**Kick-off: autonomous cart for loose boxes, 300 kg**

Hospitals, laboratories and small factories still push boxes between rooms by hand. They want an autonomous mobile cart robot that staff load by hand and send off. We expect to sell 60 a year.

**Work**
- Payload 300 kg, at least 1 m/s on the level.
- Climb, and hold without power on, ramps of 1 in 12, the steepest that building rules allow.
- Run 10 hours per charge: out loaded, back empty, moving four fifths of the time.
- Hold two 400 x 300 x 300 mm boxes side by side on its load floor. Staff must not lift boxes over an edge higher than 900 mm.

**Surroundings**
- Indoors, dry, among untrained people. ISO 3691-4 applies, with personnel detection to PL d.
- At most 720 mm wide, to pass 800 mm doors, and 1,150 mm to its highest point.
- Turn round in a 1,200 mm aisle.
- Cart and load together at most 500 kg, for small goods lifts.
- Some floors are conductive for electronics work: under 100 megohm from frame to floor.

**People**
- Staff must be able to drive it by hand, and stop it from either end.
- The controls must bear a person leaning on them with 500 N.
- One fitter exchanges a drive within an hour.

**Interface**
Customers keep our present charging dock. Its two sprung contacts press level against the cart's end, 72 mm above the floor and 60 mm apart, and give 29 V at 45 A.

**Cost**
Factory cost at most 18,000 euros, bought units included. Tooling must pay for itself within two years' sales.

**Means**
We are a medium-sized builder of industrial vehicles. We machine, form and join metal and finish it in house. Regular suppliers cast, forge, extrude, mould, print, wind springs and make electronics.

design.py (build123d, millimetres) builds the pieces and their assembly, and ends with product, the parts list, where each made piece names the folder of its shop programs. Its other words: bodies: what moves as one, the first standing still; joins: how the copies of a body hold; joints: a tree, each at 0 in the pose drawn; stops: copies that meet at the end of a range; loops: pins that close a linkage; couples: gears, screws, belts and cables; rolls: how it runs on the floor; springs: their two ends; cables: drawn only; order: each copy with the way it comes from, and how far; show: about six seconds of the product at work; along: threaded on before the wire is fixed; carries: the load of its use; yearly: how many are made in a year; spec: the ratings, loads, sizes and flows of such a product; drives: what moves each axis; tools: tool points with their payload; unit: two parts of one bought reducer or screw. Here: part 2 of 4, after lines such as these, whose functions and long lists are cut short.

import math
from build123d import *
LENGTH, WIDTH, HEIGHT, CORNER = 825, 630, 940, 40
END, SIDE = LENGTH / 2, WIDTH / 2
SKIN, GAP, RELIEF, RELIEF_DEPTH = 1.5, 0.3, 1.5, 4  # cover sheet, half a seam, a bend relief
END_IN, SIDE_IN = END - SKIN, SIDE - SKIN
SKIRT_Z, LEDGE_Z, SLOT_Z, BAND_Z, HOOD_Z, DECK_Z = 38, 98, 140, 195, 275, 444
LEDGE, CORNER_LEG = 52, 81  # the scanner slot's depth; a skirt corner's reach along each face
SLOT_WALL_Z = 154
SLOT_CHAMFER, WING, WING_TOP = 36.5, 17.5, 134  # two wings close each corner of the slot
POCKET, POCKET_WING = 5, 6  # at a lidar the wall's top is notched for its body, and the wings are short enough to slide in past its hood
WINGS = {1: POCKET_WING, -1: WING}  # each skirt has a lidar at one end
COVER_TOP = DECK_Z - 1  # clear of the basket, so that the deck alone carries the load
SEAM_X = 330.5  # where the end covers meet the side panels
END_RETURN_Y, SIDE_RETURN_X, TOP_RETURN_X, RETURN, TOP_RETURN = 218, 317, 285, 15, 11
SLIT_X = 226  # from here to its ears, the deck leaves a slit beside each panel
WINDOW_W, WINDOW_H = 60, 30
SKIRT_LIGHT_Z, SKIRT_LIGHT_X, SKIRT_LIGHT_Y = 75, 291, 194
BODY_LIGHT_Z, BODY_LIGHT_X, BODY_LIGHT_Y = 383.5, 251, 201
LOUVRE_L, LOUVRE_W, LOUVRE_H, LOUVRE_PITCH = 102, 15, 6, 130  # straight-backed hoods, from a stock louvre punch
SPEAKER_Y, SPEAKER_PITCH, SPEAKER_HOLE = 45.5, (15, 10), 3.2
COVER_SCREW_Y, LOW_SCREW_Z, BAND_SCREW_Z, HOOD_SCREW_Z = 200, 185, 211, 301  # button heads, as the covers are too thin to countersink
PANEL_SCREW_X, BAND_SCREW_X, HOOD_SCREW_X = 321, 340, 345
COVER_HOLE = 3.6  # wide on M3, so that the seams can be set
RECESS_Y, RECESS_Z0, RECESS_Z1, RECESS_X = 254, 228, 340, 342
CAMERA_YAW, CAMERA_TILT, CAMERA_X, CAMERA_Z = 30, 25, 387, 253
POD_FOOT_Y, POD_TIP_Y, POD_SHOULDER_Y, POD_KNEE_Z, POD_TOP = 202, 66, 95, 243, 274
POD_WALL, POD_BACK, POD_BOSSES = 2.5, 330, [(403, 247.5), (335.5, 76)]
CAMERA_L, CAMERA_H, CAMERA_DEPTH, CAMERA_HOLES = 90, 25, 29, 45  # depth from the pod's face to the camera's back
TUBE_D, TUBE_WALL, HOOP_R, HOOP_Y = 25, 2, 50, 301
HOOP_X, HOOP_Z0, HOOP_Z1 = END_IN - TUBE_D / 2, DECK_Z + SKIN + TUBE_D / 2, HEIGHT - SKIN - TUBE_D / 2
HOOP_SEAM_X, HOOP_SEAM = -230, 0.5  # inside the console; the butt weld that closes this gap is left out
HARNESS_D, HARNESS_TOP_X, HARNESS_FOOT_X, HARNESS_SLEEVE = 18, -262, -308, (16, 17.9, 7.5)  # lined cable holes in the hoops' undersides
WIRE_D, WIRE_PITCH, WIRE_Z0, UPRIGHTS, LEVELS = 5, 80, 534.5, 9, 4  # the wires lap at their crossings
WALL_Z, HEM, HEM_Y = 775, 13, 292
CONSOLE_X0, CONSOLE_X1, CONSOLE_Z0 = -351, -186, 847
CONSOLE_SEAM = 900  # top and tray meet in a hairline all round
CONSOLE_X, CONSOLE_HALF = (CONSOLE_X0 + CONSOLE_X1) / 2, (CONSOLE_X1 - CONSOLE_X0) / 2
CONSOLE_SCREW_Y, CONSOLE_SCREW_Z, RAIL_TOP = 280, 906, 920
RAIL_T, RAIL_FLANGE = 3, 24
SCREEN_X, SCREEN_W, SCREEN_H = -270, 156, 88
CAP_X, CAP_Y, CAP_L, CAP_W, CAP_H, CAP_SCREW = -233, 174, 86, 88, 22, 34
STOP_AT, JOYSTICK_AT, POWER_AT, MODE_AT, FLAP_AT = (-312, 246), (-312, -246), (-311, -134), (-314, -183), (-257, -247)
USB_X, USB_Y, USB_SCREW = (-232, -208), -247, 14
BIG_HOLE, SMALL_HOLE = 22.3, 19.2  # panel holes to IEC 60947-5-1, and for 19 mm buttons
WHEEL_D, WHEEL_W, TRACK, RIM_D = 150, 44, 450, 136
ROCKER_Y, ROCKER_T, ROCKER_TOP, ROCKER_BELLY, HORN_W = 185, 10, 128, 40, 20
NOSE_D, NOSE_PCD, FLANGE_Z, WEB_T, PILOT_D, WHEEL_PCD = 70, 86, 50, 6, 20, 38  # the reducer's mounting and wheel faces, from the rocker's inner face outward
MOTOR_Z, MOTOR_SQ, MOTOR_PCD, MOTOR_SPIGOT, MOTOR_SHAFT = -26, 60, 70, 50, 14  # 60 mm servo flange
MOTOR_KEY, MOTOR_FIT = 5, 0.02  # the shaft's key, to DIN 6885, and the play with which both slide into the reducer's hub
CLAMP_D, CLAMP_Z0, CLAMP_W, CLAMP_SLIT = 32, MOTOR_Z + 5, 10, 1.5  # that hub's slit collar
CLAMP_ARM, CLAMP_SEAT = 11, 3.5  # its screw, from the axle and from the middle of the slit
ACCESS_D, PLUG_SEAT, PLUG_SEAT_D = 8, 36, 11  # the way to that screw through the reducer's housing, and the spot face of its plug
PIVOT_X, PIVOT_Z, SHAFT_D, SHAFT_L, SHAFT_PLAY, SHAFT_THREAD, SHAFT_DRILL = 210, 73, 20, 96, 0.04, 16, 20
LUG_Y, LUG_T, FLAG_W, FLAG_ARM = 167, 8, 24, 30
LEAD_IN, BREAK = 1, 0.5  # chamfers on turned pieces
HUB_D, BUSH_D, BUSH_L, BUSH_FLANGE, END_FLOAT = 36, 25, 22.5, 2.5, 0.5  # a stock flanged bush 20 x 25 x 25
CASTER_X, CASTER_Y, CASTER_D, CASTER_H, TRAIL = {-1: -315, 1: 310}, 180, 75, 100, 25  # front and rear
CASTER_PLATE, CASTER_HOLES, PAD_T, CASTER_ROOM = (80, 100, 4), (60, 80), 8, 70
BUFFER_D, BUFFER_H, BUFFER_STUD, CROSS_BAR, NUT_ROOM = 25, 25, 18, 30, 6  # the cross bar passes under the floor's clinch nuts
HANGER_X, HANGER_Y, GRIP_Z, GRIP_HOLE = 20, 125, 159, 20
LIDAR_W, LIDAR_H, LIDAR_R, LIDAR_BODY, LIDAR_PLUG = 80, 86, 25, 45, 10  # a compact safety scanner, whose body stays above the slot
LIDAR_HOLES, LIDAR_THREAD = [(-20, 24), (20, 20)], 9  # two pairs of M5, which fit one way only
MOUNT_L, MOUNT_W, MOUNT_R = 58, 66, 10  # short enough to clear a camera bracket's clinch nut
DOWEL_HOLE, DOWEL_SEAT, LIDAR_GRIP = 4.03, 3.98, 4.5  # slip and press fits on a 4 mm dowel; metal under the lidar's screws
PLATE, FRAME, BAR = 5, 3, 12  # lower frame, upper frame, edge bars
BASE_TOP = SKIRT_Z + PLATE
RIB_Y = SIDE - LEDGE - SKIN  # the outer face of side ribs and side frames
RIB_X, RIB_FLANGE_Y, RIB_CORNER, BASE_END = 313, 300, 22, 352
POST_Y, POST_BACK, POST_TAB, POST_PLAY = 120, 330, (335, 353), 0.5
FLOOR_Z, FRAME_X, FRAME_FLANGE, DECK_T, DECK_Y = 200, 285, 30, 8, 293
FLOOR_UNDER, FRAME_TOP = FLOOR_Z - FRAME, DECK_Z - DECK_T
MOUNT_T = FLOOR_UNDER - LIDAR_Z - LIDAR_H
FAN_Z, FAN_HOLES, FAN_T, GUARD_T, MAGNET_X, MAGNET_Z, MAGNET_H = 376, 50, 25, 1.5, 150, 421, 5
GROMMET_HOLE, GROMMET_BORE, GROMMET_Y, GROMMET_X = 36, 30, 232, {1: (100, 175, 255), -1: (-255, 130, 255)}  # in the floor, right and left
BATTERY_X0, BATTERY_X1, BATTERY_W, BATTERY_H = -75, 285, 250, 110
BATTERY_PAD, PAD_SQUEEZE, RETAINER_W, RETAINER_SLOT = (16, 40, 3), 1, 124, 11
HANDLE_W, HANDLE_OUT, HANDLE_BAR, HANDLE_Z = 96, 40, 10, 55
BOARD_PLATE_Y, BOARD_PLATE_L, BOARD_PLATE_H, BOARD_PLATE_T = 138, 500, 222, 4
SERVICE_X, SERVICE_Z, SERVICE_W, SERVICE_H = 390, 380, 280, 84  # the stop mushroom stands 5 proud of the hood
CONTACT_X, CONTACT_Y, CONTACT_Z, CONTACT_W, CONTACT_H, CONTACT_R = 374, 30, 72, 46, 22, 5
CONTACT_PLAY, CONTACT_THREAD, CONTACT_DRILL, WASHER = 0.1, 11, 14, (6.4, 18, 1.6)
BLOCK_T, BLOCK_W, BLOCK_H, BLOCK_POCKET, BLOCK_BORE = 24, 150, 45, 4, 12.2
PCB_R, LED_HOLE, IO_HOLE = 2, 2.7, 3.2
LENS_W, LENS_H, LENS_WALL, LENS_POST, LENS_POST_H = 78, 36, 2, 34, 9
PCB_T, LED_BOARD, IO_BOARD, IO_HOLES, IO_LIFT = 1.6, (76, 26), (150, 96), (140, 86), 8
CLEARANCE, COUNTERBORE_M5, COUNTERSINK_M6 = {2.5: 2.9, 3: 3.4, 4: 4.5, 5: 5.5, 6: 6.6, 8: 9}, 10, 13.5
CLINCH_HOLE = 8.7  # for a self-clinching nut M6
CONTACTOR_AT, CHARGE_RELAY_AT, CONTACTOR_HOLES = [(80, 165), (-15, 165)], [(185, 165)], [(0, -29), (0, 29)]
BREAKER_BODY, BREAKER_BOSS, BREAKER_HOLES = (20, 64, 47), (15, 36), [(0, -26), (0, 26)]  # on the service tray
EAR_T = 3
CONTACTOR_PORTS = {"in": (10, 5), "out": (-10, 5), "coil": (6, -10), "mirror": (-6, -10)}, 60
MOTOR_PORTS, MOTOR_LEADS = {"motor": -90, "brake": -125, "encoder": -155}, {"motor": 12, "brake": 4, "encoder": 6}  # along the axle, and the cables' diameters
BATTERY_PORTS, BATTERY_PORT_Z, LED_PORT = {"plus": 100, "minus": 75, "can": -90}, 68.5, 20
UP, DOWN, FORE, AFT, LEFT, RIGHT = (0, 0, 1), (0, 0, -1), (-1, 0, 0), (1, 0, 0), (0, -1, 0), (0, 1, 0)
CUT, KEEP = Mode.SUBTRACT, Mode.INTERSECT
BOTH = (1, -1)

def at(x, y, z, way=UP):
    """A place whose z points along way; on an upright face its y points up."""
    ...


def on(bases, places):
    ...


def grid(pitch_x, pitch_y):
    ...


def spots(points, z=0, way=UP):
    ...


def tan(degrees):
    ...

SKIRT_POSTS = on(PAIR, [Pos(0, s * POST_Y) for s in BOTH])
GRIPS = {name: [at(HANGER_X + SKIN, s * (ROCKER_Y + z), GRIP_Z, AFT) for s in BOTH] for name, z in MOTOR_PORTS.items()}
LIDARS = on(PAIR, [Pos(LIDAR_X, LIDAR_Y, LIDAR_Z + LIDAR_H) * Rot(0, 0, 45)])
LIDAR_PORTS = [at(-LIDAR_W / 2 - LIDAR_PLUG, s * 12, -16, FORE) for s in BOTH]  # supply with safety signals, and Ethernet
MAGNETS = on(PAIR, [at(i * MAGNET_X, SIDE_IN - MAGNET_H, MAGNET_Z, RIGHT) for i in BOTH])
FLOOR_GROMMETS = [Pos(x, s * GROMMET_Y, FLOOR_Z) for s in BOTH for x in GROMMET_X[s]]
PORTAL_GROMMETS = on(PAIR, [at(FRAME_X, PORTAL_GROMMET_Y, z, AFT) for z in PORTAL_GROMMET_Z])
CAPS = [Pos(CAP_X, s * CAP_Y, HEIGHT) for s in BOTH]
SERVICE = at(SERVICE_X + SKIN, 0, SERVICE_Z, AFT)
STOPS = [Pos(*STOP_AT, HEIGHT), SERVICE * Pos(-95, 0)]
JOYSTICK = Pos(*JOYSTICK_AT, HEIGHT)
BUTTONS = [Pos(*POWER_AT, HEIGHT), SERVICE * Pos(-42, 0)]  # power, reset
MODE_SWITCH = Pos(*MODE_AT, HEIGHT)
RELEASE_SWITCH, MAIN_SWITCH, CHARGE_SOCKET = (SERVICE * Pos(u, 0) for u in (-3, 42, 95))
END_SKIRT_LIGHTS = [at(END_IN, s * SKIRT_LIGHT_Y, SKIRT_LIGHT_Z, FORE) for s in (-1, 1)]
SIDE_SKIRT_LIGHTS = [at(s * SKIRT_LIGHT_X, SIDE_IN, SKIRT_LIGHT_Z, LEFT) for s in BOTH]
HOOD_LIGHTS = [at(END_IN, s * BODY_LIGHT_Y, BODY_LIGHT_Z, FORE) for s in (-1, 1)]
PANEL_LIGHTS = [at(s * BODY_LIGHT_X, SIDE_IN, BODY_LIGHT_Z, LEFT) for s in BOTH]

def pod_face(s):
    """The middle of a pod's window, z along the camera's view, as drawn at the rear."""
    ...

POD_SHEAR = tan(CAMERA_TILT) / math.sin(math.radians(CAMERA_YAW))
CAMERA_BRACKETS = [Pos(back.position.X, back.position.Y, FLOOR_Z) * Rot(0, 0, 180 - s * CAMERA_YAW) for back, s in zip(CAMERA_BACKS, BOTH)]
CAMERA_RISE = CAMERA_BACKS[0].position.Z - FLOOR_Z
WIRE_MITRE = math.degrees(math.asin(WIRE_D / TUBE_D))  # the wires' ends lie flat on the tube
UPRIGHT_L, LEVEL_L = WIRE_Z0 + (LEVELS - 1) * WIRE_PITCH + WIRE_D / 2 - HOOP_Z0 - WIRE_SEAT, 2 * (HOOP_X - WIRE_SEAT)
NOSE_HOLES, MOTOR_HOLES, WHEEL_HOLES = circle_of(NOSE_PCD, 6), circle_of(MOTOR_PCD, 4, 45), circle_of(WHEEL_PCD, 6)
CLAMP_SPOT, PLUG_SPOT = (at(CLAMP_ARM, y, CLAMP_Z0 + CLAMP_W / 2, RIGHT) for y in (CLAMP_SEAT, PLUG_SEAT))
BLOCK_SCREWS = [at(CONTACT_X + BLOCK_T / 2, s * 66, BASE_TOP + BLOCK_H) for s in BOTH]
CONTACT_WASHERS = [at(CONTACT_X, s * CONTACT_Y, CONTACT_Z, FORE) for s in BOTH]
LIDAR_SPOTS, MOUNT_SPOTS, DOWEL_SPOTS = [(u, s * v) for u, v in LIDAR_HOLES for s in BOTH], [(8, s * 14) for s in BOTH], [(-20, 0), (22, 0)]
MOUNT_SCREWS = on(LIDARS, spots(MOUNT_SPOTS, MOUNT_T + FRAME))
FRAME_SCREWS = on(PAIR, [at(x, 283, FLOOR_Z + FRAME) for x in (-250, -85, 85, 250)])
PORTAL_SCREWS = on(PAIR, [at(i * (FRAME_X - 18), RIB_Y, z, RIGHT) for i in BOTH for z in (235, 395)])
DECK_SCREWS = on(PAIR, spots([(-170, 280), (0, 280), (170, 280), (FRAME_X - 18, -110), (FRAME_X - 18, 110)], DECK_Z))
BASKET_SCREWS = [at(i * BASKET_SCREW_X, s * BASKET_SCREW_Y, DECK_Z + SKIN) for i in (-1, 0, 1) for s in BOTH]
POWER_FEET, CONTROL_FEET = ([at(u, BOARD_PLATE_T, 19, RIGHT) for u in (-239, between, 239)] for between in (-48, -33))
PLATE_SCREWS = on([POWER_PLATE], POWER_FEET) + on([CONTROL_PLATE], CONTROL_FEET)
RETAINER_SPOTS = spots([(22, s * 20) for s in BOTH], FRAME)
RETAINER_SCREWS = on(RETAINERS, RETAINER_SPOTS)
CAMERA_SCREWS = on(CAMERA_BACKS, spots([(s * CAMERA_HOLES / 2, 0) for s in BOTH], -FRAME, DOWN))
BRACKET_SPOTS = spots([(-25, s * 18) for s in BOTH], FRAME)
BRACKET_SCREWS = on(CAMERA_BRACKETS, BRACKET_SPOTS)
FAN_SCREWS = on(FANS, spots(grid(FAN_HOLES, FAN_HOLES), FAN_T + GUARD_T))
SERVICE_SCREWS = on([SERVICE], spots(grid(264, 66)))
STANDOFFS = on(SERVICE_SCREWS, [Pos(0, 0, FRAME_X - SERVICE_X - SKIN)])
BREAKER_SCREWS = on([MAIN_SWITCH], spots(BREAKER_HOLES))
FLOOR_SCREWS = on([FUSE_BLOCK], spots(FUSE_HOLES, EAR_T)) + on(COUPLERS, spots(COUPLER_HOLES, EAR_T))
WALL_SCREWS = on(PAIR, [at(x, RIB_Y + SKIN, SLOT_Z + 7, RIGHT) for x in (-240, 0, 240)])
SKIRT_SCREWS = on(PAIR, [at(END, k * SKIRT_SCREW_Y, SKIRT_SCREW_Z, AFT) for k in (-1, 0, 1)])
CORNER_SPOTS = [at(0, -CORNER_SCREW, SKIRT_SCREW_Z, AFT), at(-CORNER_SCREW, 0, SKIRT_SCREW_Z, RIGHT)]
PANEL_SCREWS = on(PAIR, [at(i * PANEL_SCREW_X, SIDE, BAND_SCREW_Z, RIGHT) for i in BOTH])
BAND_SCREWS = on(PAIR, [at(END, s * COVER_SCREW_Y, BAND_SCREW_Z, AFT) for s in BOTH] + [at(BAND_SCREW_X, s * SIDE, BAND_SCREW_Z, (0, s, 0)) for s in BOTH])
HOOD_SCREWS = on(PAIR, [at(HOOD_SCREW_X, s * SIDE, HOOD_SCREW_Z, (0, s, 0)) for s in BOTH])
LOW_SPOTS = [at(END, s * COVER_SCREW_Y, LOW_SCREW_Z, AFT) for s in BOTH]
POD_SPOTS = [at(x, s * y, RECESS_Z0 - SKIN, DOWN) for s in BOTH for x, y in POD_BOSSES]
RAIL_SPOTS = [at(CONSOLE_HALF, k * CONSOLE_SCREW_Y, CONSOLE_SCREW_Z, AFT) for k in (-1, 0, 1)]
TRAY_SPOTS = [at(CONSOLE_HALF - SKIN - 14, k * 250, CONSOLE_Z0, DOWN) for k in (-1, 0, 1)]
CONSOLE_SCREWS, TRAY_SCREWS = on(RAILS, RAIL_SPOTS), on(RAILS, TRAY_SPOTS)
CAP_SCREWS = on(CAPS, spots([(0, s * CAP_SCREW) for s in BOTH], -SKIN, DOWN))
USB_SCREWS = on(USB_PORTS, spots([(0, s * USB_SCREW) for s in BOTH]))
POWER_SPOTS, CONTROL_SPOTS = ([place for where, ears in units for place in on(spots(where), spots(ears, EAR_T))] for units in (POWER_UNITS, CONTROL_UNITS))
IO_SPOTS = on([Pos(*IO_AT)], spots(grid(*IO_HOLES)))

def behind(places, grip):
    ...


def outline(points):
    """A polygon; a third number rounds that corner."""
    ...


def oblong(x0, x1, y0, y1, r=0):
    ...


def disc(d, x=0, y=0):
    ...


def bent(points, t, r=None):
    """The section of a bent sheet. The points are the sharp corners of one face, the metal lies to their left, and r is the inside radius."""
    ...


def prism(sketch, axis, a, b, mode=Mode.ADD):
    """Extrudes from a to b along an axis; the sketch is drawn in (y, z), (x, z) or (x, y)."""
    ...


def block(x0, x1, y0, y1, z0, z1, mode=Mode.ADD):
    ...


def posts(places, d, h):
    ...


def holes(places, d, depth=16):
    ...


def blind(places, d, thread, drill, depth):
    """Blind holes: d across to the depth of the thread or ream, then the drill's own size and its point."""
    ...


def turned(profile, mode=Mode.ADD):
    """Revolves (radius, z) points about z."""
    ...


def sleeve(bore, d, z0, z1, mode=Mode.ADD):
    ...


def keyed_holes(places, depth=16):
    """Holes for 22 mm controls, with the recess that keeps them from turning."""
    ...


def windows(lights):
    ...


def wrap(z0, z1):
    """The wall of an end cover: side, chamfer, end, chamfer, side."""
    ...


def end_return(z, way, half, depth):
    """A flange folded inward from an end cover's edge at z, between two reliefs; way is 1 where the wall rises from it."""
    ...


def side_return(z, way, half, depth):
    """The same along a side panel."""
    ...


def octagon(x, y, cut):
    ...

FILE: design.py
def make_shaft_flag():
    """Screwed to a shaft's end and to the lug: it keeps the shaft from sliding and turning, and is the grip to draw it by"""
    with BuildPart() as part:
        with BuildSketch(), Locations((0, FLAG_ARM / 2)):
            SlotCenterToCenter(FLAG_ARM, FLAG_W, rotation=90)
        extrude(amount=FRAME)
        holes([Pos(0, 0, FRAME)], CLEARANCE[8])
        holes([Pos(0, FLAG_ARM, FRAME)], CLEARANCE[6])
    return part.part


def make_pivot_bush():
    r, bore = BUSH_D / 2 + 0.02, SHAFT_D / 2
    with BuildPart() as part:
        turned([(bore, -BUSH_L), (r - 0.5, -BUSH_L), (r, 1 - BUSH_L), (r, 0), (15, 0), (15, BUSH_FLANGE), (bore + 0.5, BUSH_FLANGE), (bore, BUSH_FLANGE - 0.5)])
    return part.part


WHEEL_Z0, WHEEL_Z1 = (TRACK - WHEEL_W) / 2 - ROCKER_Y, (TRACK + WHEEL_W) / 2 - ROCKER_Y
DISH_D, DISH_R, TYRE_R, CROWN = 120, 3, 3, 0.4
GROOVE_W, GROOVE_DEPTH, GROOVE_Z = 4.15, 1, (8, 20, 32)  # a stock grooving blade, from the rim's inner face
RIM = [(RIM_D / 2, WHEEL_Z0), *[(RIM_D / 2 - deep * GROOVE_DEPTH, WHEEL_Z0 + z + far * GROOVE_W) for z in GROOVE_Z for deep, far in ((0, 0), (1, 0), (1, 1), (0, 1))], (RIM_D / 2, WHEEL_Z1)]


def make_wheel_hub():
    """Dished over the reducer, centred on its pilot; the rim is grooved and knurled to key the tyre"""
    dish, web = DISH_D / 2, FLANGE_Z + WEB_T
    with BuildPart() as part:
        turned([(PILOT_D / 2, FLANGE_Z + BREAK), (PILOT_D / 2 + BREAK, FLANGE_Z), (dish, FLANGE_Z, DISH_R), (dish, WHEEL_Z0), *RIM, (dish, WHEEL_Z1), (dish, web, DISH_R), (PILOT_D / 2, web)])
        holes(spots(WHEEL_HOLES, web), CLEARANCE[6])
    return part.part


def make_tyre():
    """Urethane, 93 Shore A, moulded on the primed hub; the crown is its draft"""
    r = WHEEL_D / 2
    with BuildPart() as part:
        turned([(r - CROWN, WHEEL_Z0, TYRE_R), (r, (WHEEL_Z0 + WHEEL_Z1) / 2), (r - CROWN, WHEEL_Z1, TYRE_R), *reversed(RIM)])
    return part.part


# The bought reducer, motor, casters and buffers; reducer and motor are drawn along the axle, from the rocker's inner face outward
def make_reducer_housing():
    nose = NOSE_D / 2 - 0.015
    with BuildPart() as part:
        turned([(MOTOR_SPIGOT / 2, MOTOR_Z), (40, MOTOR_Z), (40, -10), (50, -10), (50, 0), (nose, 0), (nose, 39), (nose - 1, 40), (23.5, 40), (23.5, 32), (27.5, 32), (27.5, 22),
                (25, 22), (25, 21), (27.5, 21), (27.5, 11), (29, 11), (29, -8), (17, -8), (17, MOTOR_Z + 4), (MOTOR_SPIGOT / 2, MOTOR_Z + 4)])
        holes(spots(NOSE_HOLES), 6, 10)
        holes(spots(MOTOR_HOLES, MOTOR_Z, DOWN), 5, 12)
        holes([PLUG_SPOT], ACCESS_D, PLUG_SEAT - CLAMP_SEAT)
        holes([PLUG_SPOT * at(0, 0, 0, DOWN)], PLUG_SEAT_D)
    return part.part


def make_reducer_output():
    with BuildPart() as part:
        turned([(6.3, -7), (28, -7), (28, 10), (19.5, 10), (19.5, 11), (17.5, 11), (17.5, 41), (26, 41), (26, FLANGE_Z), (PILOT_D / 2 - 0.015, FLANGE_Z),
                (PILOT_D / 2 - 0.015, FLANGE_Z + 3.5), (PILOT_D / 2 - 0.5, FLANGE_Z + 4), (0, FLANGE_Z + 4), (0, 9), (6.3, 9)])
        sleeve(0, 27, -7, 0, CUT)
        holes(spots(WHEEL_HOLES, FLANGE_Z), 6, 9)
    return part.part


def make_reducer_sun():
    """The sun pinion on its clamping hub. The motor's keyed shaft slides in, and one screw across the slit draws the collar shut, so nothing is pressed through the bearings"""
    bore, r, back = MOTOR_SHAFT / 2, CLAMP_D / 2, CLAMP_Z0 + CLAMP_W
    with BuildPart() as part:
        turned([(bore, CLAMP_Z0 + BREAK), (bore + BREAK, CLAMP_Z0), (r, CLAMP_Z0), (r, back), (12.5, back), (12.5, -1), (6, -1), (6, 8), (0, 8), (0, -3), (bore, -3)])
        block(-MOTOR_KEY / 2, MOTOR_KEY / 2, 0, 9.3, CLAMP_Z0, -3, CUT)
        block(0, r, -CLAMP_SLIT / 2, CLAMP_SLIT / 2, CLAMP_Z0, back, CUT)
        block(0, r, -r, r, back, back + CLAMP_SLIT, CUT)  # frees the collar's jaws
        holes([CLAMP_SPOT], 4, CLAMP_SEAT + r)
        holes([CLAMP_SPOT], CLEARANCE[4], CLAMP_SEAT)
        holes([CLAMP_SPOT * at(0, 0, 0, DOWN)], ACCESS_D)
    return part.part


def make_reducer_plug():
    """Keeps dust out of the way to the clamp screw; its stem is squeezed in the hole"""
    r, head = ACCESS_D / 2 + 0.2, PLUG_SEAT_D / 2 - BREAK
    with BuildPart() as part:
        turned([(0, -6), (r - LEAD_IN, -6), (r, LEAD_IN - 6), (r, 0), (head, 0), (head, 4, BREAK), (0, 4)])
    return part.part


def make_ring(bore, d, width):
    """A washer, sleeve, seal or disc, or half of a bearing without its balls"""
    with BuildPart() as part:
        sleeve(bore, d, 0, width)
    return part.part


def make_motor_stator():
    half = MOTOR_SQ / 2
    with BuildPart() as part:
        prism(oblong(-half, half, -half, half, 5), "z", MOTOR_Z - 8, MOTOR_Z)
        prism(oblong(-half, half, -half, half), "z", -110, MOTOR_Z - 8)
        for x, y in grid(2 * half, 2 * half):
            prism(oblong(x - 11, x + 11, y - 11, y + 11, 5), "z", -110, MOTOR_Z - 8, CUT)
        sleeve(0, MOTOR_SPIGOT - 0.03, MOTOR_Z, MOTOR_Z + 3)
        turned([(0, -110), (14, -110), (14, -102), (11, -102), (11, -100), (15.5, -100), (15.5, -42), (17.5, -42), (17.5, -29), (8, -29), (8, MOTOR_Z + 3), (0, MOTOR_Z + 3)], CUT)
        holes(spots(MOTOR_HOLES, MOTOR_Z), CLEARANCE[5], 8)
        block(-11, 11, half, half + 15, MOTOR_PORTS["motor"] - 9, MOTOR_PORTS["motor"] + 9)
    return part.part


def make_motor_rotor():
    shaft, key = (MOTOR_SHAFT - MOTOR_FIT) / 2, (MOTOR_KEY - MOTOR_FIT) / 2
    with BuildPart() as part:
        turned([(0, -160), (4, -160), (4, -140), (6, -140), (6, -102), (8, -102), (8, -96), (15, -96), (15, -46), (9.5, -46), (9.5, -40), (7.5, -40), (7.5, MOTOR_Z + 2),
                (shaft, MOTOR_Z + 2), (shaft, -4 - BREAK), (shaft - BREAK, -4), (0, -4)])
        prism(oblong(-key, key, MOTOR_Z + 6, -5, 2), "y", 0, 9)
    return part.part


def make_brake():
    with BuildPart() as part:
        turned([(7, -142), (29, -142), (29, -110), (15, -110), (15, -111), (7, -111), (7, -130), (25, -130), (25, -135), (7, -135)])
        block(-8, 8, 26, MOTOR_SQ / 2 + 15, MOTOR_PORTS["brake"] - 6, MOTOR_PORTS["brake"] + 6)
    return part.part


def make_encoder():
    with BuildPart() as part:
        turned([(0, -166), (28, -166, 3), (28, -142), (25, -142), (25, -163), (0, -163)])
        block(-9, 9, 25, MOTOR_SQ / 2 + 15, MOTOR_PORTS["encoder"] - 7, MOTOR_PORTS["encoder"] + 7)
        block(-6, 6, 14, 25, -158, -154)  # read head
    return part.part


def make_caster_plate():
    under = CASTER_H - CASTER_PLATE[2]
    with BuildPart() as part:
        prism(oblong(-CASTER_PLATE[0] / 2, CASTER_PLATE[0] / 2, -CASTER_PLATE[1] / 2, CASTER_PLATE[1] / 2, 8), "z", under, CASTER_H)
        turned([(0, under), (36, under), (36, 88, 2), (8, 88), (8, 81.9), (16, 81.9), (16, 78), (0, 78)])
        holes(spots(grid(*CASTER_HOLES), CASTER_H), CLEARANCE[8], 4)
    return part.part


def make_caster_fork():
    with BuildPart() as part:
        sleeve(16.1, 72, 82, 87.95)
        for s in BOTH:
            prism(outline([(-23, 83), (TRAIL - 9, 26, 8), (TRAIL + 14, 29, 8), (TRAIL + 12, 55, 20), (23, 83)]), "y", s * 22, s * 27)
        prism(disc(12, TRAIL, CASTER_D / 2), "y", -30, 30)
    return part.part


def make_caster_wheel():
    with BuildPart() as part:
        turned([(6.04, -21.8), (11, -21.8), (11, -16), (27, -16), (27, -20), (CASTER_D / 2, -20, 5), (CASTER_D / 2, 20, 5), (27, 20), (27, 16), (11, 16), (11, 21.8), (6.04, 21.8)])
    return part.part


def make_buffer():
    with BuildPart() as part:
        sleeve(0, BUFFER_D, -BUFFER_H, 0)
        sleeve(0, 6, 0, BUFFER_STUD)
    return part.part


# ---------------------------------------------------------------- upper frame
def make_chassis_floor():
    """Lies on the ribs; its tabs take the cover screws"""
    with BuildPart() as part:
        with BuildSketch(Plane.XY.offset(FLOOR_UNDER)):
            add(octagon(END_IN - 10, SIDE_IN - 10, 26))
            for x, length, width in ((-195, 150, 230), (-335, 70, 210), (110, 300, 190), (367, 44, 200)):
                with Locations((x, 0)):
                    RectangleRounded(length, width, 15, mode=CUT)
            with Locations(*on(SKIRT_POSTS, [Pos(sum(POST_TAB) / 2, 0)])):
                Rectangle(POST_TAB[1] - POST_TAB[0] + 2 * POST_PLAY, FRAME + 2 * POST_PLAY, mode=CUT)
        extrude(amount=FRAME)
        for i in BOTH:
            for s in BOTH:
                prism(bent([(i * (END_IN - 20), FLOOR_UNDER), (i * END_IN, FLOOR_UNDER), (i * END_IN, RECESS_Z0 - 6)][::i], FRAME), "y", s * (COVER_SCREW_Y - 15), s * (COVER_SCREW_Y + 15))
                prism(bent([(s * (SIDE_IN - 20), FLOOR_UNDER), (s * SIDE_IN, FLOOR_UNDER), (s * SIDE_IN, HOOD_SCREW_Z + 10)][::s], FRAME), "x", i * (PANEL_SCREW_X - 12), i * (HOOD_SCREW_X + 11))
        holes(PANEL_SCREWS + BAND_SCREWS + HOOD_SCREWS, 3, 6)
        holes(on(LIDARS, spots(DOWEL_SPOTS, MOUNT_T + FRAME)), DOWEL_HOLE)
        holes(PLATE_SCREWS + BRACKET_SCREWS + RETAINER_SCREWS, CLINCH_HOLE)
        holes(MOUNT_SCREWS, CLEARANCE[5])
        holes(FRAME_SCREWS, CLEARANCE[6])
        holes(FLOOR_SCREWS, 4)
        holes(FLOOR_GROMMETS, GROMMET_HOLE)
    return part.part


def make_cover_bracket():
    """Spot-welded under the floor, for the lowest front band"""
    with BuildPart() as part:
        prism(bent([(END_IN, LOW_SCREW_Z - 11), (END_IN, FLOOR_UNDER), (END_IN - 40, FLOOR_UNDER)], FRAME), "y", -13, 13)
        holes([at(END, 0, LOW_SCREW_Z, AFT)], 3, 6)
    return part.part


def make_cable_hanger():
    """Spot-welded under the floor; it holds the drives' six cables, so that only their loops follow the rockers. Each goes in from below, through a slot"""
    with BuildPart() as part:
        prism(bent([(HANGER_X + 22, FLOOR_UNDER), (HANGER_X, FLOOR_UNDER), (HANGER_X, GRIP_Z - GRIP_HOLE)], SKIN), "y", -HANGER_Y, HANGER_Y)
        for name, places in GRIPS.items():
            holes(places, GRIP_HOLE, SKIN)
            with Locations(*places):
                Box(MOTOR_LEADS[name] + 1, GRIP_HOLE, SKIN, align=(Align.CENTER, Align.MAX, Align.MAX), mode=CUT)
    return part.part

def make_cable_grip(name):
    """Split, so that it goes round a cable that has its plugs; the hole squeezes it shut"""
    bore, r = MOTOR_LEADS[name] / 2, GRIP_HOLE / 2
    with BuildPart() as part:
        turned([(bore, 4), (r + 2, 4, 1), (r + 2, 0), (r, 0), (r, -SKIN), (r + 1, -SKIN), (r - 1, -SKIN - 4), (bore, -SKIN - 4)])
    return part.part


def make_side_frame():
    """A channel that carries the deck, with service windows, a fan and a lip for the panel's magnets"""
    web, lip = RIB_Y - FRAME, SIDE_IN - MAGNET_H
    with BuildPart() as part:
        prism(bent([(lip, MAGNET_Z - 10), (lip, FRAME_TOP), (web, FRAME_TOP), (web, FLOOR_Z), (RIB_FLANGE_Y - 2, FLOOR_Z)], FRAME), "x", -FRAME_X, FRAME_X)
        for i in BOTH:
            prism(oblong(*sorted((i * 45, i * 240)), 228, 405, 20), "y", web, RIB_Y, CUT)
        for k, half in enumerate((16, 25, 28, 25, 16), -2):
            prism(oblong(11 * k - 4, 11 * k + 4, FAN_Z - half, FAN_Z + half, 3), "y", web, RIB_Y, CUT)  # the fan's grille
        holes(FAN_SCREWS[:4], 3, 30)
        holes(MAGNETS[:2], CLEARANCE[4], FRAME)
        holes(PORTAL_SCREWS[:4], CLEARANCE[6])
        holes(FRAME_SCREWS[:4], CLEARANCE[6])
        holes(on(FRAME_SCREWS[:4], [Pos(0, 0, FRAME_TOP - FLOOR_Z)]), 14)  # ways for the driver
        holes(DECK_SCREWS[:3], CLINCH_HOLE)
    return part.part


def make_end_frame():
    """A portal between the side frames; the battery slides through it, and its power leads pass in grommets"""
    y, back, top = RIB_Y - FRAME, FRAME_X - FRAME_FLANGE, FRAME_TOP - 10
    with BuildPart() as part:
        prism(bent([(back, -y), (FRAME_X, -y), (FRAME_X, y), (back, y)], FRAME), "z", FLOOR_Z, top)
        prism(bent([(FRAME_X, top - 10), (FRAME_X, FRAME_TOP), (back, FRAME_TOP)], FRAME), "y", 20 - y, y - 20)
        prism(oblong(-145, 145, FLOOR_Z - 30, 330, 15), "x", FRAME_X - FRAME, FRAME_X, CUT)
        prism(oblong(-110, 110, 352, 402, 12), "x", FRAME_X - FRAME, FRAME_X, CUT)
        prism(oblong(-232, -168, 225, 402, 12), "x", FRAME_X - FRAME, FRAME_X, CUT)
        holes(PORTAL_GROMMETS[:2], GROMMET_HOLE, FRAME)
        holes(PORTAL_SCREWS[:2] + PORTAL_SCREWS[6:] + DECK_SCREWS[3:5] + STANDOFFS, CLINCH_HOLE)
    return part.part


def make_deck():
    """Carries the basket; its ears close the top corners and pass the console's cables."""
    x, ear = SEAM_X - GAP, TOP_RETURN_X + RELIEF + 1
    quarter = [(x, SIDE_IN - 2 * GAP), (ear, SIDE_IN - 2 * GAP), (ear, DECK_Y), (SLIT_X, DECK_Y), (SLIT_X, SIDE - TOP_RETURN - 1)]
    half = quarter + [(-u, v) for u, v in reversed(quarter)]
    with BuildPart() as part:
        prism(outline(half + [(-u, -v) for u, v in half]), "z", FRAME_TOP, DECK_Z)
        with Locations(*DECK_SCREWS):
            CounterSinkHole(CLEARANCE[6] / 2, COUNTERSINK_M6 / 2, DECK_T, 90)
        holes(BASKET_SCREWS, 6)
        for s in BOTH:
            prism(oblong(HARNESS_FOOT_X - 12, HARNESS_FOOT_X + 12, *sorted((s * (HOOP_Y - 12), s * (HOOP_Y + 7))), 6), "z", FRAME_TOP, DECK_Z, CUT)
    return part.part


def make_battery_tray():
    """Guides the battery in and out"""
    y = BATTERY_W / 2 + 1 + SKIN
    with BuildPart() as part:
        prism(bent([(-y, FLOOR_Z + 30), (-y, FLOOR_Z), (y, FLOOR_Z), (y, FLOOR_Z + 30)], SKIN), "x", BATTERY_X0 - 40, BATTERY_X1 + 40)
        prism(oblong(BATTERY_X0 + 50, BATTERY_X1 - 70, -70, 70, 15), "z", FLOOR_Z, FLOOR_Z + SKIN, CUT)
        holes(RETAINER_SCREWS, CLEARANCE[6])
    return part.part


def make_battery_retainer():
    """One at each end is pushed up to the battery in its slots, and holds it down through a foam pad; the window is for its handle"""
    lip = BATTERY_H + BATTERY_PAD[2] - PAD_SQUEEZE
    with BuildPart() as part:
        prism(bent([(-22, lip), (0, lip), (0, 0), (38, 0)], FRAME), "y", -RETAINER_W / 2, RETAINER_W / 2)
        prism(oblong(-HANDLE_W / 2 - 3, HANDLE_W / 2 + 3, HANDLE_Z - HANDLE_BAR, HANDLE_Z + HANDLE_BAR, 3), "x", 0, FRAME, CUT)
        with BuildSketch(), Locations(*[(spot.position.X, spot.position.Y) for spot in RETAINER_SPOTS]):
            SlotOverall(RETAINER_SLOT, CLEARANCE[6])
        extrude(amount=FRAME, mode=CUT)
    return part.part


def make_battery_pad():
    with BuildPart() as part:
        Box(*BATTERY_PAD, align=(Align.CENTER, Align.CENTER, Align.MIN))
    return part.part


def board_plate(feet):
    """An upright aluminium plate with a foot; z is out of its mounting face."""
    prism(bent([(0, 32), (0, -BOARD_PLATE_T), (BOARD_PLATE_H, -BOARD_PLATE_T)], BOARD_PLATE_T), "x", -BOARD_PLATE_L / 2, BOARD_PLATE_L / 2)
    holes(feet, CLEARANCE[6], BOARD_PLATE_T)


def make_power_plate():
    """Drivers, contactors, resistors, control fuse and bus bars stand on it"""
    with BuildPart() as part:
        board_plate(POWER_FEET)
        holes(POWER_SPOTS, 4)
    return part.part


def make_control_plate():
    """Computer, router, safety relay, converters and the I/O board stand on it"""
    with BuildPart() as part:
        board_plate(CONTROL_FEET)
        holes(CONTROL_SPOTS, 4)
        holes(IO_SPOTS, 3)
    return part.part


def make_lidar_mount():
    """Dowelled under the floor; the lidar hangs from it head down"""
    with BuildPart() as part:
        with BuildSketch():
            RectangleRounded(MOUNT_L, MOUNT_W, MOUNT_R)
        extrude(amount=MOUNT_T)
        with Locations(*spots(LIDAR_SPOTS, MOUNT_T)):
            CounterBoreHole(CLEARANCE[5] / 2, COUNTERBORE_M5 / 2, MOUNT_T - LIDAR_GRIP, MOUNT_T)
        holes(spots(MOUNT_SPOTS, MOUNT_T), 5)
        holes(spots(DOWEL_SPOTS, MOUNT_T), DOWEL_SEAT)
    return part.part


def make_camera_bracket():
    """Its leg leans back by the camera's tilt"""
    with BuildPart() as part:
        prism(bent([(-35, 0), (CAMERA_RISE * tan(CAMERA_TILT), 0), (-10 * tan(CAMERA_TILT), CAMERA_RISE + 10)], FRAME, 4), "y", -30, 30)
        holes(BRACKET_SPOTS, CLEARANCE[6], FRAME)
        holes([CAMERA_BRACKETS[0].inverse() * screw for screw in CAMERA_SCREWS[:2]], CLEARANCE[3], FRAME + 1)
    return part.part


def make_contact_block():
    """Insulates the two charging contacts; a brass sleeve through it carries each one's current and its screw's squeeze"""
    face = CONTACT_X + BLOCK_T
    with BuildPart() as part:
        block(CONTACT_X, face, -BLOCK_W / 2, BLOCK_W / 2, BASE_TOP, BASE_TOP + BLOCK_H)
        for s in BOTH:
            y, half_w, half_h = s * CONTACT_Y, CONTACT_W / 2 + CONTACT_PLAY, CONTACT_H / 2 + CONTACT_PLAY
            prism(oblong(y - half_w, y + half_w, CONTACT_Z - half_h, CONTACT_Z + half_h, CONTACT_R), "x", face - BLOCK_POCKET, face, CUT)
        holes(CONTACT_WASHERS, BLOCK_BORE, BLOCK_T)
        holes(BLOCK_SCREWS, CLEARANCE[5], BLOCK_H)
    return part.part


CONTACT_T = END - CONTACT_X - BLOCK_T + BLOCK_POCKET


def make_charging_contact():
    """Plated copper, flush with the rear skirt"""
    with BuildPart() as part:
        with BuildSketch():
            RectangleRounded(CONTACT_W, CONTACT_H, CONTACT_R)
        extrude(amount=CONTACT_T)
        blind([at(0, 0, 0, DOWN)], 6, CONTACT_THREAD, 5, CONTACT_DRILL)
    return part.part


def make_service_tray():
    """Carries the rear stop button, reset, brake release, main switch and charge socket in the hood's opening"""
    x, y, rim = SERVICE_W / 2 + 7, SERVICE_H / 2 + 7, END_IN - SERVICE_X - SKIN - 1
    with BuildPart() as part:
        prism(bent([(-x, rim), (-x, -SKIN), (x, -SKIN), (x, rim)], SKIN), "y", 5 - y, y - 5)
        prism(bent([(-y, rim), (-y, -SKIN), (y, -SKIN), (y, rim)], SKIN), "x", 5 - x, x - 5)
        for places, d in ((SERVICE_SCREWS, CLEARANCE[6]), (BREAKER_SCREWS, CLEARANCE[3]), (BUTTONS[1:], SMALL_HOLE), ([CHARGE_SOCKET], 32.3)):
            holes(on([SERVICE.inverse()], places), d, SKIN)
        keyed_holes(on([SERVICE.inverse()], [STOPS[1], RELEASE_SWITCH]), SKIN)
        with Locations(SERVICE.inverse() * MAIN_SWITCH):
            Box(BREAKER_BOSS[0] + 1, BREAKER_BOSS[1] + 1, 2 * SKIN, mode=CUT)
    return part.part


# ---------------------------------------------------------------- skirt
def make_side_skirt():
    """Face, ledge and the inner wall of the scanner slot."""
    x, wall, knee = END - CORNER_LEG - GAP, SIDE - LEDGE, END - LEDGE - SLOT_CHAMFER
    with BuildPart() as part:
        prism(bent([(SIDE, SKIRT_Z), (SIDE, LEDGE_Z), (wall, LEDGE_Z), (wall, SLOT_WALL_Z)], SKIN), "x", -x, x)
        block(SIDE_RETURN_X - POCKET, x, RIB_Y, wall, WING_TOP, SLOT_WALL_Z, CUT)
        for i, wing in WINGS.items():
            block(i * SIDE_RETURN_X, i * x, RIB_Y, wall + SKIN + 1, LEDGE_Z - SKIN, SLOT_WALL_Z, CUT)
            prism(bent([(i * SIDE_RETURN_X, wall), (i * knee, wall), (i * (knee + wing), wall - wing)][::-i], SKIN), "z", LEDGE_Z + 2 * SKIN, WING_TOP)
        windows(SIDE_SKIRT_LIGHTS)
        holes(WALL_SCREWS[:3], CLEARANCE[4])
    return part.part


def end_skirt():
    y, wall, knee = SIDE - CORNER_LEG - GAP, END - LEDGE, SIDE - LEDGE - SLOT_CHAMFER
    prism(bent([(END, SKIRT_Z), (END, LEDGE_Z), (wall, LEDGE_Z), (wall, SLOT_WALL_Z)], SKIN), "y", -y, y)
    block(wall - SKIN, wall, END_RETURN_Y - POCKET, y, WING_TOP, SLOT_WALL_Z, CUT)
    for s, wing in WINGS.items():
        block(wall - SKIN, wall + SKIN + 1, s * END_RETURN_Y, s * y, LEDGE_Z - SKIN, SLOT_WALL_Z, CUT)
        prism(bent([(wall, s * END_RETURN_Y), (wall, s * knee), (wall - wing, s * (knee + wing))][::s], SKIN), "z", LEDGE_Z + 2 * SKIN, WING_TOP)
    windows(END_SKIRT_LIGHTS)
    holes(SKIRT_SCREWS[:3], COVER_HOLE)


def make_front_skirt():
    with BuildPart() as part:
        end_skirt()
        holes([at(END, s * SPEAKER_Y + (i - 1.5) * SPEAKER_PITCH[0], SKIRT_LIGHT_Z + j * SPEAKER_PITCH[1], AFT) for s in BOTH for i in range(4) for j in (-1, 0, 1)], SPEAKER_HOLE)
    return part.part


def make_rear_skirt():
    """With a window for the charging contacts"""
    y, z = CONTACT_Y + CONTACT_W / 2 + 5, CONTACT_H / 2 + 5
    with BuildPart() as part:
        end_skirt()
        prism(oblong(-y, y, CONTACT_Z - z, CONTACT_Z + z, 6), "x", END_IN, END, CUT)
    return part.part


def make_skirt_corner():
    """Drawn about the corner that the chamfer cuts off."""
    with BuildPart() as part:
        prism(bent([(0, -CORNER_LEG), (0, -CORNER), (-CORNER, 0), (-CORNER_LEG, 0)], SKIN), "z", SKIRT_Z, LEDGE_Z)
        holes(CORNER_SPOTS, COVER_HOLE, SKIN)
    return part.part


CHAMFER_IN = CORNER + SKIN * tan(22.5)  # the chamfer's corners on the inner face


def make_corner_cap():
    """Welded into the skirt corner and ground flush."""
    with BuildPart() as part:
        prism(outline([(-SKIN, -CORNER_LEG), (-SKIN, -CHAMFER_IN, SKIN), (-CHAMFER_IN, -SKIN, SKIN), (-CORNER_LEG, -SKIN), (-CORNER_LEG, -CORNER_LEG, 3)]), "z", LEDGE_Z - SKIN, LEDGE_Z)
    return part.part


# ---------------------------------------------------------------- covers
def louvre(x):
    """The wedge that a louvre's hood encloses: open below, sloping to the other three sides."""
    z, half = BODY_LIGHT_Z - LOUVRE_W / 2, LOUVRE_L / 2
    with BuildPart() as wedge:
        prism(outline([(SIDE, z), (SIDE + LOUVRE_H, z), (SIDE, z + LOUVRE_W)]), "x", x - half, x + half)
        prism(outline([(x - half, SIDE), (x + half, SIDE), (x + half - LOUVRE_H, SIDE + LOUVRE_H), (x - half + LOUVRE_H, SIDE + LOUVRE_H)]), "z", z, z + LOUVRE_W, KEEP)
    return wedge.part


def make_side_panel(louvres=True):
    with BuildPart() as part:
        block(GAP - SEAM_X, SEAM_X - GAP, SIDE_IN, SIDE, SLOT_Z, COVER_TOP)
        side_return(SLOT_Z, 1, SIDE_RETURN_X, RETURN)
        side_return(COVER_TOP, -1, TOP_RETURN_X, TOP_RETURN)
        windows(PANEL_LIGHTS)
        holes(PANEL_SCREWS[:2], COVER_HOLE)
        for k in (-1, 0, 1) if louvres else ():
            hood = louvre(k * LOUVRE_PITCH)
            add(hood)
            add(hood.moved(Pos(0, -SKIN)), mode=CUT)
    return part.part


def make_lower_band():
    """The lowest strip of the front, over the scanner slot."""
    with BuildPart() as part:
        wrap(SLOT_Z, BAND_Z - GAP)
        end_return(SLOT_Z, 1, END_RETURN_Y, RETURN)
        holes(LOW_SPOTS, COVER_HOLE)
    return part.part


def make_middle_band():
    """Notched for the pods; the notch's metal is folded in as the floor of the recess."""
    half, floor = RECESS_Y - RELIEF, (RECESS_Z0 - SKIN, RECESS_Z0)
    with BuildPart() as part:
        wrap(BAND_Z + GAP, HOOD_Z - GAP)
        block(END_IN, END, -RECESS_Y, RECESS_Y, RECESS_Z0, HOOD_Z, CUT)
        end_return(RECESS_Z0, -1, half, END - POD_BACK)
        for s in BOTH:
            prism(outline([(397, s * RECESS_Y), (397, s * 198), (POD_BACK, s * 84), (POD_BACK - 5, s * 84), (POD_BACK - 5, s * RECESS_Y)]), "z", *floor, CUT)  # room for the camera brackets
        holes(BAND_SCREWS[:4], COVER_HOLE, SKIN)
        holes(POD_SPOTS, CLEARANCE[3], SKIN)
    return part.part


def make_rear_band():
    """Comes off, with the rear hood, as the battery hatch."""
    with BuildPart() as part:
        wrap(SLOT_Z, HOOD_Z - GAP)
        end_return(SLOT_Z, 1, END_RETURN_Y, RETURN)
        holes(BAND_SCREWS[:4], COVER_HOLE)
    return part.part


def hood():
    wrap(HOOD_Z + GAP, COVER_TOP)
    windows(HOOD_LIGHTS)
    holes(HOOD_SCREWS[:2], COVER_HOLE)


def make_front_hood():
    """Notched for the recess; the notch's metal is folded in as its ceiling."""
    with BuildPart() as part:
        hood()
        block(END_IN, END, -RECESS_Y, RECESS_Y, HOOD_Z, RECESS_Z1, CUT)
        end_return(RECESS_Z1, 1, RECESS_Y - RELIEF, END - RECESS_X + 8)
    return part.part


def make_rear_hood():
    """With the opening of the service tray"""
    with BuildPart() as part:
        hood()
        prism(oblong(-SERVICE_W / 2, SERVICE_W / 2, SERVICE_Z - SERVICE_H / 2, SERVICE_Z + SERVICE_H / 2, 5), "x", END_IN, END, CUT)
    return part.part


def make_hood_top():
    """Welded into a hood and ground flush."""
    half = [(SEAM_X + GAP, -SIDE_IN), (END - CHAMFER_IN, -SIDE_IN, SKIN), (END_IN, CHAMFER_IN - SIDE, SKIN)]
    with BuildPart() as part:
        prism(outline(half + [(p[0], -p[1], *p[2:]) for p in reversed(half)]), "z", COVER_TOP - SKIN, COVER_TOP)
    return part.part


def make_recess_liner():
    """The slanted walls and the back of the recess; a tongue reaches down between the pods."""
    knee = RECESS_Y - (END_IN - RECESS_X) / tan(CAMERA_YAW)
    with BuildPart() as part:
        prism(bent([(END_IN, -RECESS_Y), (RECESS_X, -knee), (RECESS_X, knee), (END_IN, RECESS_Y)], SKIN), "z", HOOD_Z + GAP, RECESS_Z1)
        half = [(POD_TIP_Y - 1.5, RECESS_Z0 + GAP), (POD_TIP_Y - 1.5, POD_KNEE_Z + 0.5), (POD_SHOULDER_Y - 1, HOOD_Z + GAP)]
        prism(outline(half + [(-y, z) for y, z in reversed(half)]), "x", RECESS_X - SKIN, RECESS_X)
    return part.part


def pod_body(s, wall):
    """A pod's outside, or with a wall its room, which is open behind and below."""
    past, shift = bool(wall), wall / math.cos(math.radians(CAMERA_TILT)) / math.sin(math.radians(CAMERA_YAW))
    front, step, back, z0 = END - wall, RECESS_X - wall, POD_BACK - past, RECESS_Z0 - past
    slant = lambda x: POD_FOOT_Y + shift - past * POD_SHEAR - (END - x) / tan(CAMERA_YAW)
    plan = [(back, 0), (step, 0), (step, slant(step), 8 + wall), (front, slant(front), 5 - wall), (front, RECESS_Y + 10), (back, RECESS_Y + 10)]
    tip, outer, top = POD_TIP_Y + wall, RECESS_Y - 0.5 - wall, POD_TOP - wall
    with BuildPart() as body:
        extrude(outline([(p[0], s * p[1], *p[2:]) for p in plan]).moved(Pos(0, 0, z0)), 80, dir=(0, s * POD_SHEAR, 1))
        side = [(tip, z0), (outer, z0), (outer, top), (POD_SHOULDER_Y + 0.4 * wall, top), (tip, POD_KNEE_Z - 0.4 * wall)]
        prism(outline([(s * y, z) for y, z in side]), "x", back, END, KEEP)
    return body.part


def make_camera_pod(s):
    """A faceted shell in front of a depth camera; s is 1 for the left one and -1 for its mirror image."""
    feet = [(x, s * y) for x, y in POD_BOSSES]
    with BuildPart() as part:
        add(pod_body(s, 0))
        add(pod_body(s, POD_WALL), mode=CUT)
        posts(spots(feet, RECESS_Z0), 9.5, 13)
        holes(spots(feet, RECESS_Z0, DOWN), 2.3, 11)
        for depth, grow in ((0.5, 5.5), (-POD_WALL - 0.5, -1.5)):
            with BuildSketch(Plane(pod_face(s)).offset(depth)):
                SlotOverall(82 + grow, 17 + grow)
        loft(mode=CUT)
    return part.part


def make_light_lens():
    """Opal, flush in its window and bonded behind the panel; two posts carry the LED board."""
    with BuildPart() as part:
        with BuildSketch():
            RectangleRounded(LENS_W, LENS_H, 3)
        extrude(amount=LENS_WALL, taper=2)
        with BuildSketch():
            RectangleRounded(WINDOW_W - 0.5, WINDOW_H - 0.5, 0.5)
        extrude(amount=-SKIN, taper=2)
        with BuildSketch(Plane.XY.offset(LENS_WALL)):
            RectangleRounded(WINDOW_W - 4, WINDOW_H - 4, 1)
        extrude(amount=-SKIN, taper=3, mode=CUT)
        with Locations(*spots([(s * LENS_POST, 0) for s in BOTH], LENS_POST_H)):
            Cone(2.5, 2.3, LENS_POST_H - LENS_WALL, align=(Align.CENTER, Align.CENTER, Align.MAX))
        roots = part.edges().filter_by_position(Axis.Z, LENS_WALL, LENS_WALL).filter_by(lambda edge: edge.is_closed)
        fillet(roots + part.edges().filter_by_position(Axis.Z, LENS_WALL - SKIN, LENS_WALL - SKIN).filter_by(lambda edge: abs(edge.tangent_at().Z) < 0.01), 0.6)
        with Locations(*spots([(s * LENS_POST, 0) for s in BOTH], LENS_POST_H)):
            Cone(0.85, 0.95, LENS_POST_H - LENS_WALL, align=(Align.CENTER, Align.CENTER, Align.MAX), mode=CUT)
    return part.part


def circuit_board(size, points, d):
    with BuildSketch() as sketch:
        RectangleRounded(*size, PCB_R)
        with Locations(*points):
            Circle(d / 2, mode=CUT)
    extrude(sketch.sketch, PCB_T)


def make_led_board():
    """Six LEDs in series, with a plug in and a plug out on its back"""
    with BuildPart() as part:
        circuit_board(LED_BOARD, [(s * LENS_POST, 0) for s in BOTH], LED_HOLE)
    return part.part


def make_io_board():
    """Microcontroller, CAN, buzzer, the power latch, and the switches for brakes, lights, fans and charge relay"""
    with BuildPart() as part:
        circuit_board(IO_BOARD, grid(*IO_HOLES), IO_HOLE)
    return part.part


# ---------------------------------------------------------------- basket and console
def make_hoop():
    with BuildPart() as part:
        with BuildLine() as path:
            FilletPolyline((HOOP_SEAM_X, 0, HOOP_Z1), (HOOP_X, 0, HOOP_Z1), (HOOP_X, 0, HOOP_Z0), (-HOOP_X, 0, HOOP_Z0), (-HOOP_X, 0, HOOP_Z1), (HOOP_SEAM_X - HOOP_SEAM, 0, HOOP_Z1), radius=HOOP_R)
        with BuildSketch(Plane((HOOP_SEAM_X, 0, HOOP_Z1), z_dir=AFT)):
            Circle(TUBE_D / 2)
            Circle(TUBE_D / 2 - TUBE_WALL, mode=CUT)
        sweep(path=path.line)
        holes([Pos(HARNESS_TOP_X, 0, HOOP_Z1), Pos(HARNESS_FOOT_X, 0, HOOP_Z0)], HARNESS_D, TUBE_D)
    return part.part


def make_upright_wire():
    with BuildPart() as part:
        prism(disc(WIRE_D), "z", -WIRE_D, UPRIGHT_L)
        split(bisect_by=Plane(Rot(-WIRE_MITRE, 0, 0)))
    return part.part


def make_level_wire():
    with BuildPart() as part:
        prism(disc(WIRE_D), "x", -LEVEL_L / 2 - WIRE_D, LEVEL_L / 2 + WIRE_D)
        for i in BOTH:
            split(bisect_by=Plane((i * LEVEL_L / 2, 0, 0), z_dir=(-i, -tan(WIRE_MITRE), 0)))
    return part.part


def make_basket_sheet():
    """Floor and end walls in one, rolled round the hoops and hemmed at the top."""
    fold = WALL_Z - 1.5 * SKIN  # the middle of the hem's bend
    with BuildPart() as part:
        prism(bent([(-END, fold - 1), (-END, DECK_Z), (END, DECK_Z), (END, fold - 1)], SKIN, HOOP_R + TUBE_D / 2), "y", -HOOP_Y, HOOP_Y)
        for i in BOTH:
            with BuildSketch(Plane.XZ) as hem:
                with Locations((i * (END - 1.5 * SKIN), fold)):
                    Circle(1.5 * SKIN)
                    Circle(0.5 * SKIN, mode=CUT)
                    Rectangle(4 * SKIN, 2 * SKIN, align=(Align.CENTER, Align.MAX), mode=CUT)
                add(oblong(*sorted((i * END, i * END_IN)), fold - 2, fold))
                add(oblong(*sorted((i * (END - 2 * SKIN), i * (END - 3 * SKIN))), WALL_Z - HEM, fold))
            extrude(amount=HEM_Y, both=True)
        holes(BASKET_SCREWS, CLEARANCE[6])
        holes([Pos(HARNESS_FOOT_X, s * HOOP_Y, DECK_Z + SKIN) for s in BOTH], HARNESS_D + 6)
    return part.part


def make_console_rail():
    """Welded under both hoops; the console's top and tray are screwed to it."""
    x, z = CONSOLE_HALF - SKIN, CONSOLE_Z0 + SKIN
    with BuildPart() as part:
        prism(bent([(x - RAIL_FLANGE, z), (x, z), (x, z + 25)], RAIL_T), "y", 6 - HOOP_Y, HOOP_Y - 6)
        prism(oblong(-SIDE_IN + 1, SIDE_IN - 1, z + 18, RAIL_TOP), "x", x - RAIL_T, x)
        for s in BOTH:
            prism(disc(TUBE_D, s * HOOP_Y, HOOP_Z1), "x", x - RAIL_T, x, CUT)
            prism(oblong(*sorted((s * 25, s * 255)), z + 18, CONSOLE_SEAM - 6, 8), "x", x - RAIL_T, x, CUT)
        holes(RAIL_SPOTS, 3, 6)
        holes(TRAY_SPOTS, 3, 6)
    return part.part


def console_shell(z, seam, half):
    """Half of the console: its flat at z, round ends, and flanges on the long sides over the half width, all reaching to the seam."""
    way = 1 if seam > z else -1
    prism(bent([(-SIDE, seam), (-SIDE, z), (SIDE, z), (SIDE, seam)][::way], SKIN, TUBE_D / 2), "x", CONSOLE_X0, CONSOLE_X1)
    for x, inward in ((CONSOLE_X0, 1), (CONSOLE_X1, -1)):
        block(x, x + inward * RELIEF_DEPTH, -half - RELIEF, half + RELIEF, z, z + way * SKIN, CUT)
    prism(bent([(CONSOLE_X0, seam), (CONSOLE_X0, z), (CONSOLE_X1, z), (CONSOLE_X1, seam)][::way], SKIN), "y", -half, half)

def make_console_top():
    """Lies on the hoops, notched for them."""
    half, notch = HOOP_Y - 9, TUBE_D / 2 + 1
    with BuildPart() as part:
        console_shell(HEIGHT, CONSOLE_SEAM + GAP / 2, half)
        for s in BOTH:
            with BuildSketch() as way:
                with Locations((s * HOOP_Y, HOOP_Z1)):
                    Circle(notch)
                    Rectangle(2 * notch, 40, align=(Align.CENTER, Align.MAX))
                Rectangle(2 * half + 1, 2 * HEIGHT, mode=KEEP)
            prism(way.sketch, "x", CONSOLE_X0, CONSOLE_X1, CUT)
        top = (HEIGHT - SKIN, HEIGHT)
        prism(oblong(SCREEN_X - SCREEN_H / 2, SCREEN_X + SCREEN_H / 2, -SCREEN_W / 2, SCREEN_W / 2), "z", *top, CUT)
        prism(oblong(FLAP_AT[0] - 8, FLAP_AT[0] + 8, FLAP_AT[1] - 18, FLAP_AT[1] + 18, 2), "z", *top, CUT)
        for x in USB_X:
            prism(oblong(x - 3.75, x + 3.75, USB_Y - 7.5, USB_Y + 7.5), "z", *top, CUT)
        keyed_holes([STOPS[0], JOYSTICK])
        holes([BUTTONS[0], MODE_SWITCH], SMALL_HOLE)
        holes(CAPS, 10)
        holes(CAP_SCREWS + CONSOLE_SCREWS, COVER_HOLE, SKIN)
        holes(USB_SCREWS, CLEARANCE[2.5])
    return part.part


def make_console_tray():
    """The underside; the ears of its end flanges close the round sides."""
    half, seam, y, z = HOOP_Y - 3, CONSOLE_SEAM - GAP / 2, SIDE_IN - 0.5, CONSOLE_Z0 + 2 * SKIN + 0.5
    with BuildPart() as part:
        console_shell(CONSOLE_Z0, seam, half)
        for x in (CONSOLE_X0, CONSOLE_X1 - SKIN):
            prism(outline([(-y, seam), (-y, z, 12), (y, z, 12), (y, seam)]), "x", x, x + SKIN)
        holes(TRAY_SCREWS, COVER_HOLE, SKIN)
    return part.part


def make_antenna_cap():
    bosses = [(0, s * CAP_SCREW) for s in BOTH]
    with BuildPart() as part:
        Box(CAP_L, CAP_W, CAP_H, align=(Align.CENTER, Align.CENTER, Align.MIN))
        fillet(part.edges().filter_by_position(Axis.Z, 1, CAP_H), 3.5)
        prism(oblong(2.5 - CAP_L / 2, CAP_L / 2 - 2.5, 2.5 - CAP_W / 2, CAP_W / 2 - 2.5, 1), "z", 0, CAP_H - 2.5, CUT)
        posts(spots(bosses), 7, CAP_H - 2)
        holes(spots(bosses, 0, DOWN), 2.3, 11)
    return part.part


# ---------------------------------------------------------------- bought units
def make_lidar():
    """A safety laser scanner that hangs from its base; only the optics hood reaches into the slot."""
    with BuildPart() as part:
        with BuildSketch():
            RectangleRounded(LIDAR_W, LIDAR_W, LIDAR_R)
        extrude(amount=-LIDAR_BODY)
        turned([(0, -LIDAR_BODY), (23.5, -LIDAR_BODY), (17.5, -74), (17.5, -LIDAR_H, 2), (0, -LIDAR_H)])
        posts(behind(LIDAR_PORTS, 0), 14, LIDAR_PLUG + 1)  # M12 plugs
        holes(spots(LIDAR_SPOTS), 5, LIDAR_THREAD)
    return part.part


def make_depth_camera():
    """Drawn from its back; two M3 holes are there."""
    with BuildPart() as part:
        with BuildSketch():
            SlotOverall(CAMERA_L, CAMERA_H)
        extrude(amount=CAMERA_H)
        holes(spots([(s * CAMERA_HOLES / 2, 0) for s in BOTH], 0, DOWN), 3, 5)
        holes(spots([(x, 0) for x in (-29, -11, 18, 30)], CAMERA_H), 8, 0.6)  # lenses and projector
    return part.part


def make_battery():
    x = (BATTERY_X1 - BATTERY_X0) / 2
    with BuildPart() as part:
        prism(oblong(-x, x, -BATTERY_W / 2, BATTERY_W / 2, 6), "z", 0, BATTERY_H)
        fillet(part.edges().group_by(Axis.Z)[-1], 4)
        posts([at(x, y, BATTERY_PORT_Z, AFT) for y in BATTERY_PORTS.values()], 16, 10)  # plugs, facing the hatch
        for inset, mode in ((0, Mode.ADD), (HANDLE_BAR, CUT)):  # the bow handle
            y, r = HANDLE_W / 2 - inset, 14 - inset
            prism(outline([(x, -y), (x + HANDLE_OUT - inset, -y, r), (x + HANDLE_OUT - inset, y, r), (x, y)]), "z", HANDLE_Z - HANDLE_BAR / 2, HANDLE_Z + HANDLE_BAR / 2, mode)
    return part.part


def make_unit(width, height, depth, ears, ports, fins=0, studs=False):
    """A boxed unit on mounting ears, with its sockets or studs on its face and fins between them."""
    points, top = ports
    reach = [max(size / 2, *(abs(p[k]) + 6 for p in ears)) for k, size in enumerate((width, height))]
    with BuildPart() as part:
        prism(oblong(-reach[0], reach[0], -reach[1], reach[1], 3), "z", 0, EAR_T)
        prism(oblong(-width / 2, width / 2, -height / 2, height / 2, 3), "z", EAR_T, depth)
        holes(spots(ears, EAR_T), CLEARANCE[4], EAR_T)
        if studs:
            posts(spots(points.values(), depth), 10, top - depth)
        else:
            with Locations(*spots(points.values(), (depth + top) / 2)):
                Box(15, 11, top - depth)
        if fins:
            with Locations((0, 0, depth + 3)), GridLocations(width / fins, 1, fins, 1):
                Box(2.5, 72, 6)
    return part.part


def make_contactor():
    points, top = CONTACTOR_PORTS
    with BuildPart() as part:
        prism(oblong(-9, 9, -36, 36, 8), "z", 0, EAR_T)
        turned([(0, 0), (22, 0), (22, 50, 3), (0, 50)])
        holes(spots(CONTACTOR_HOLES, EAR_T), CLEARANCE[4], EAR_T)
        posts(spots(points.values(), 50), 10, top - 50)
    return part.part
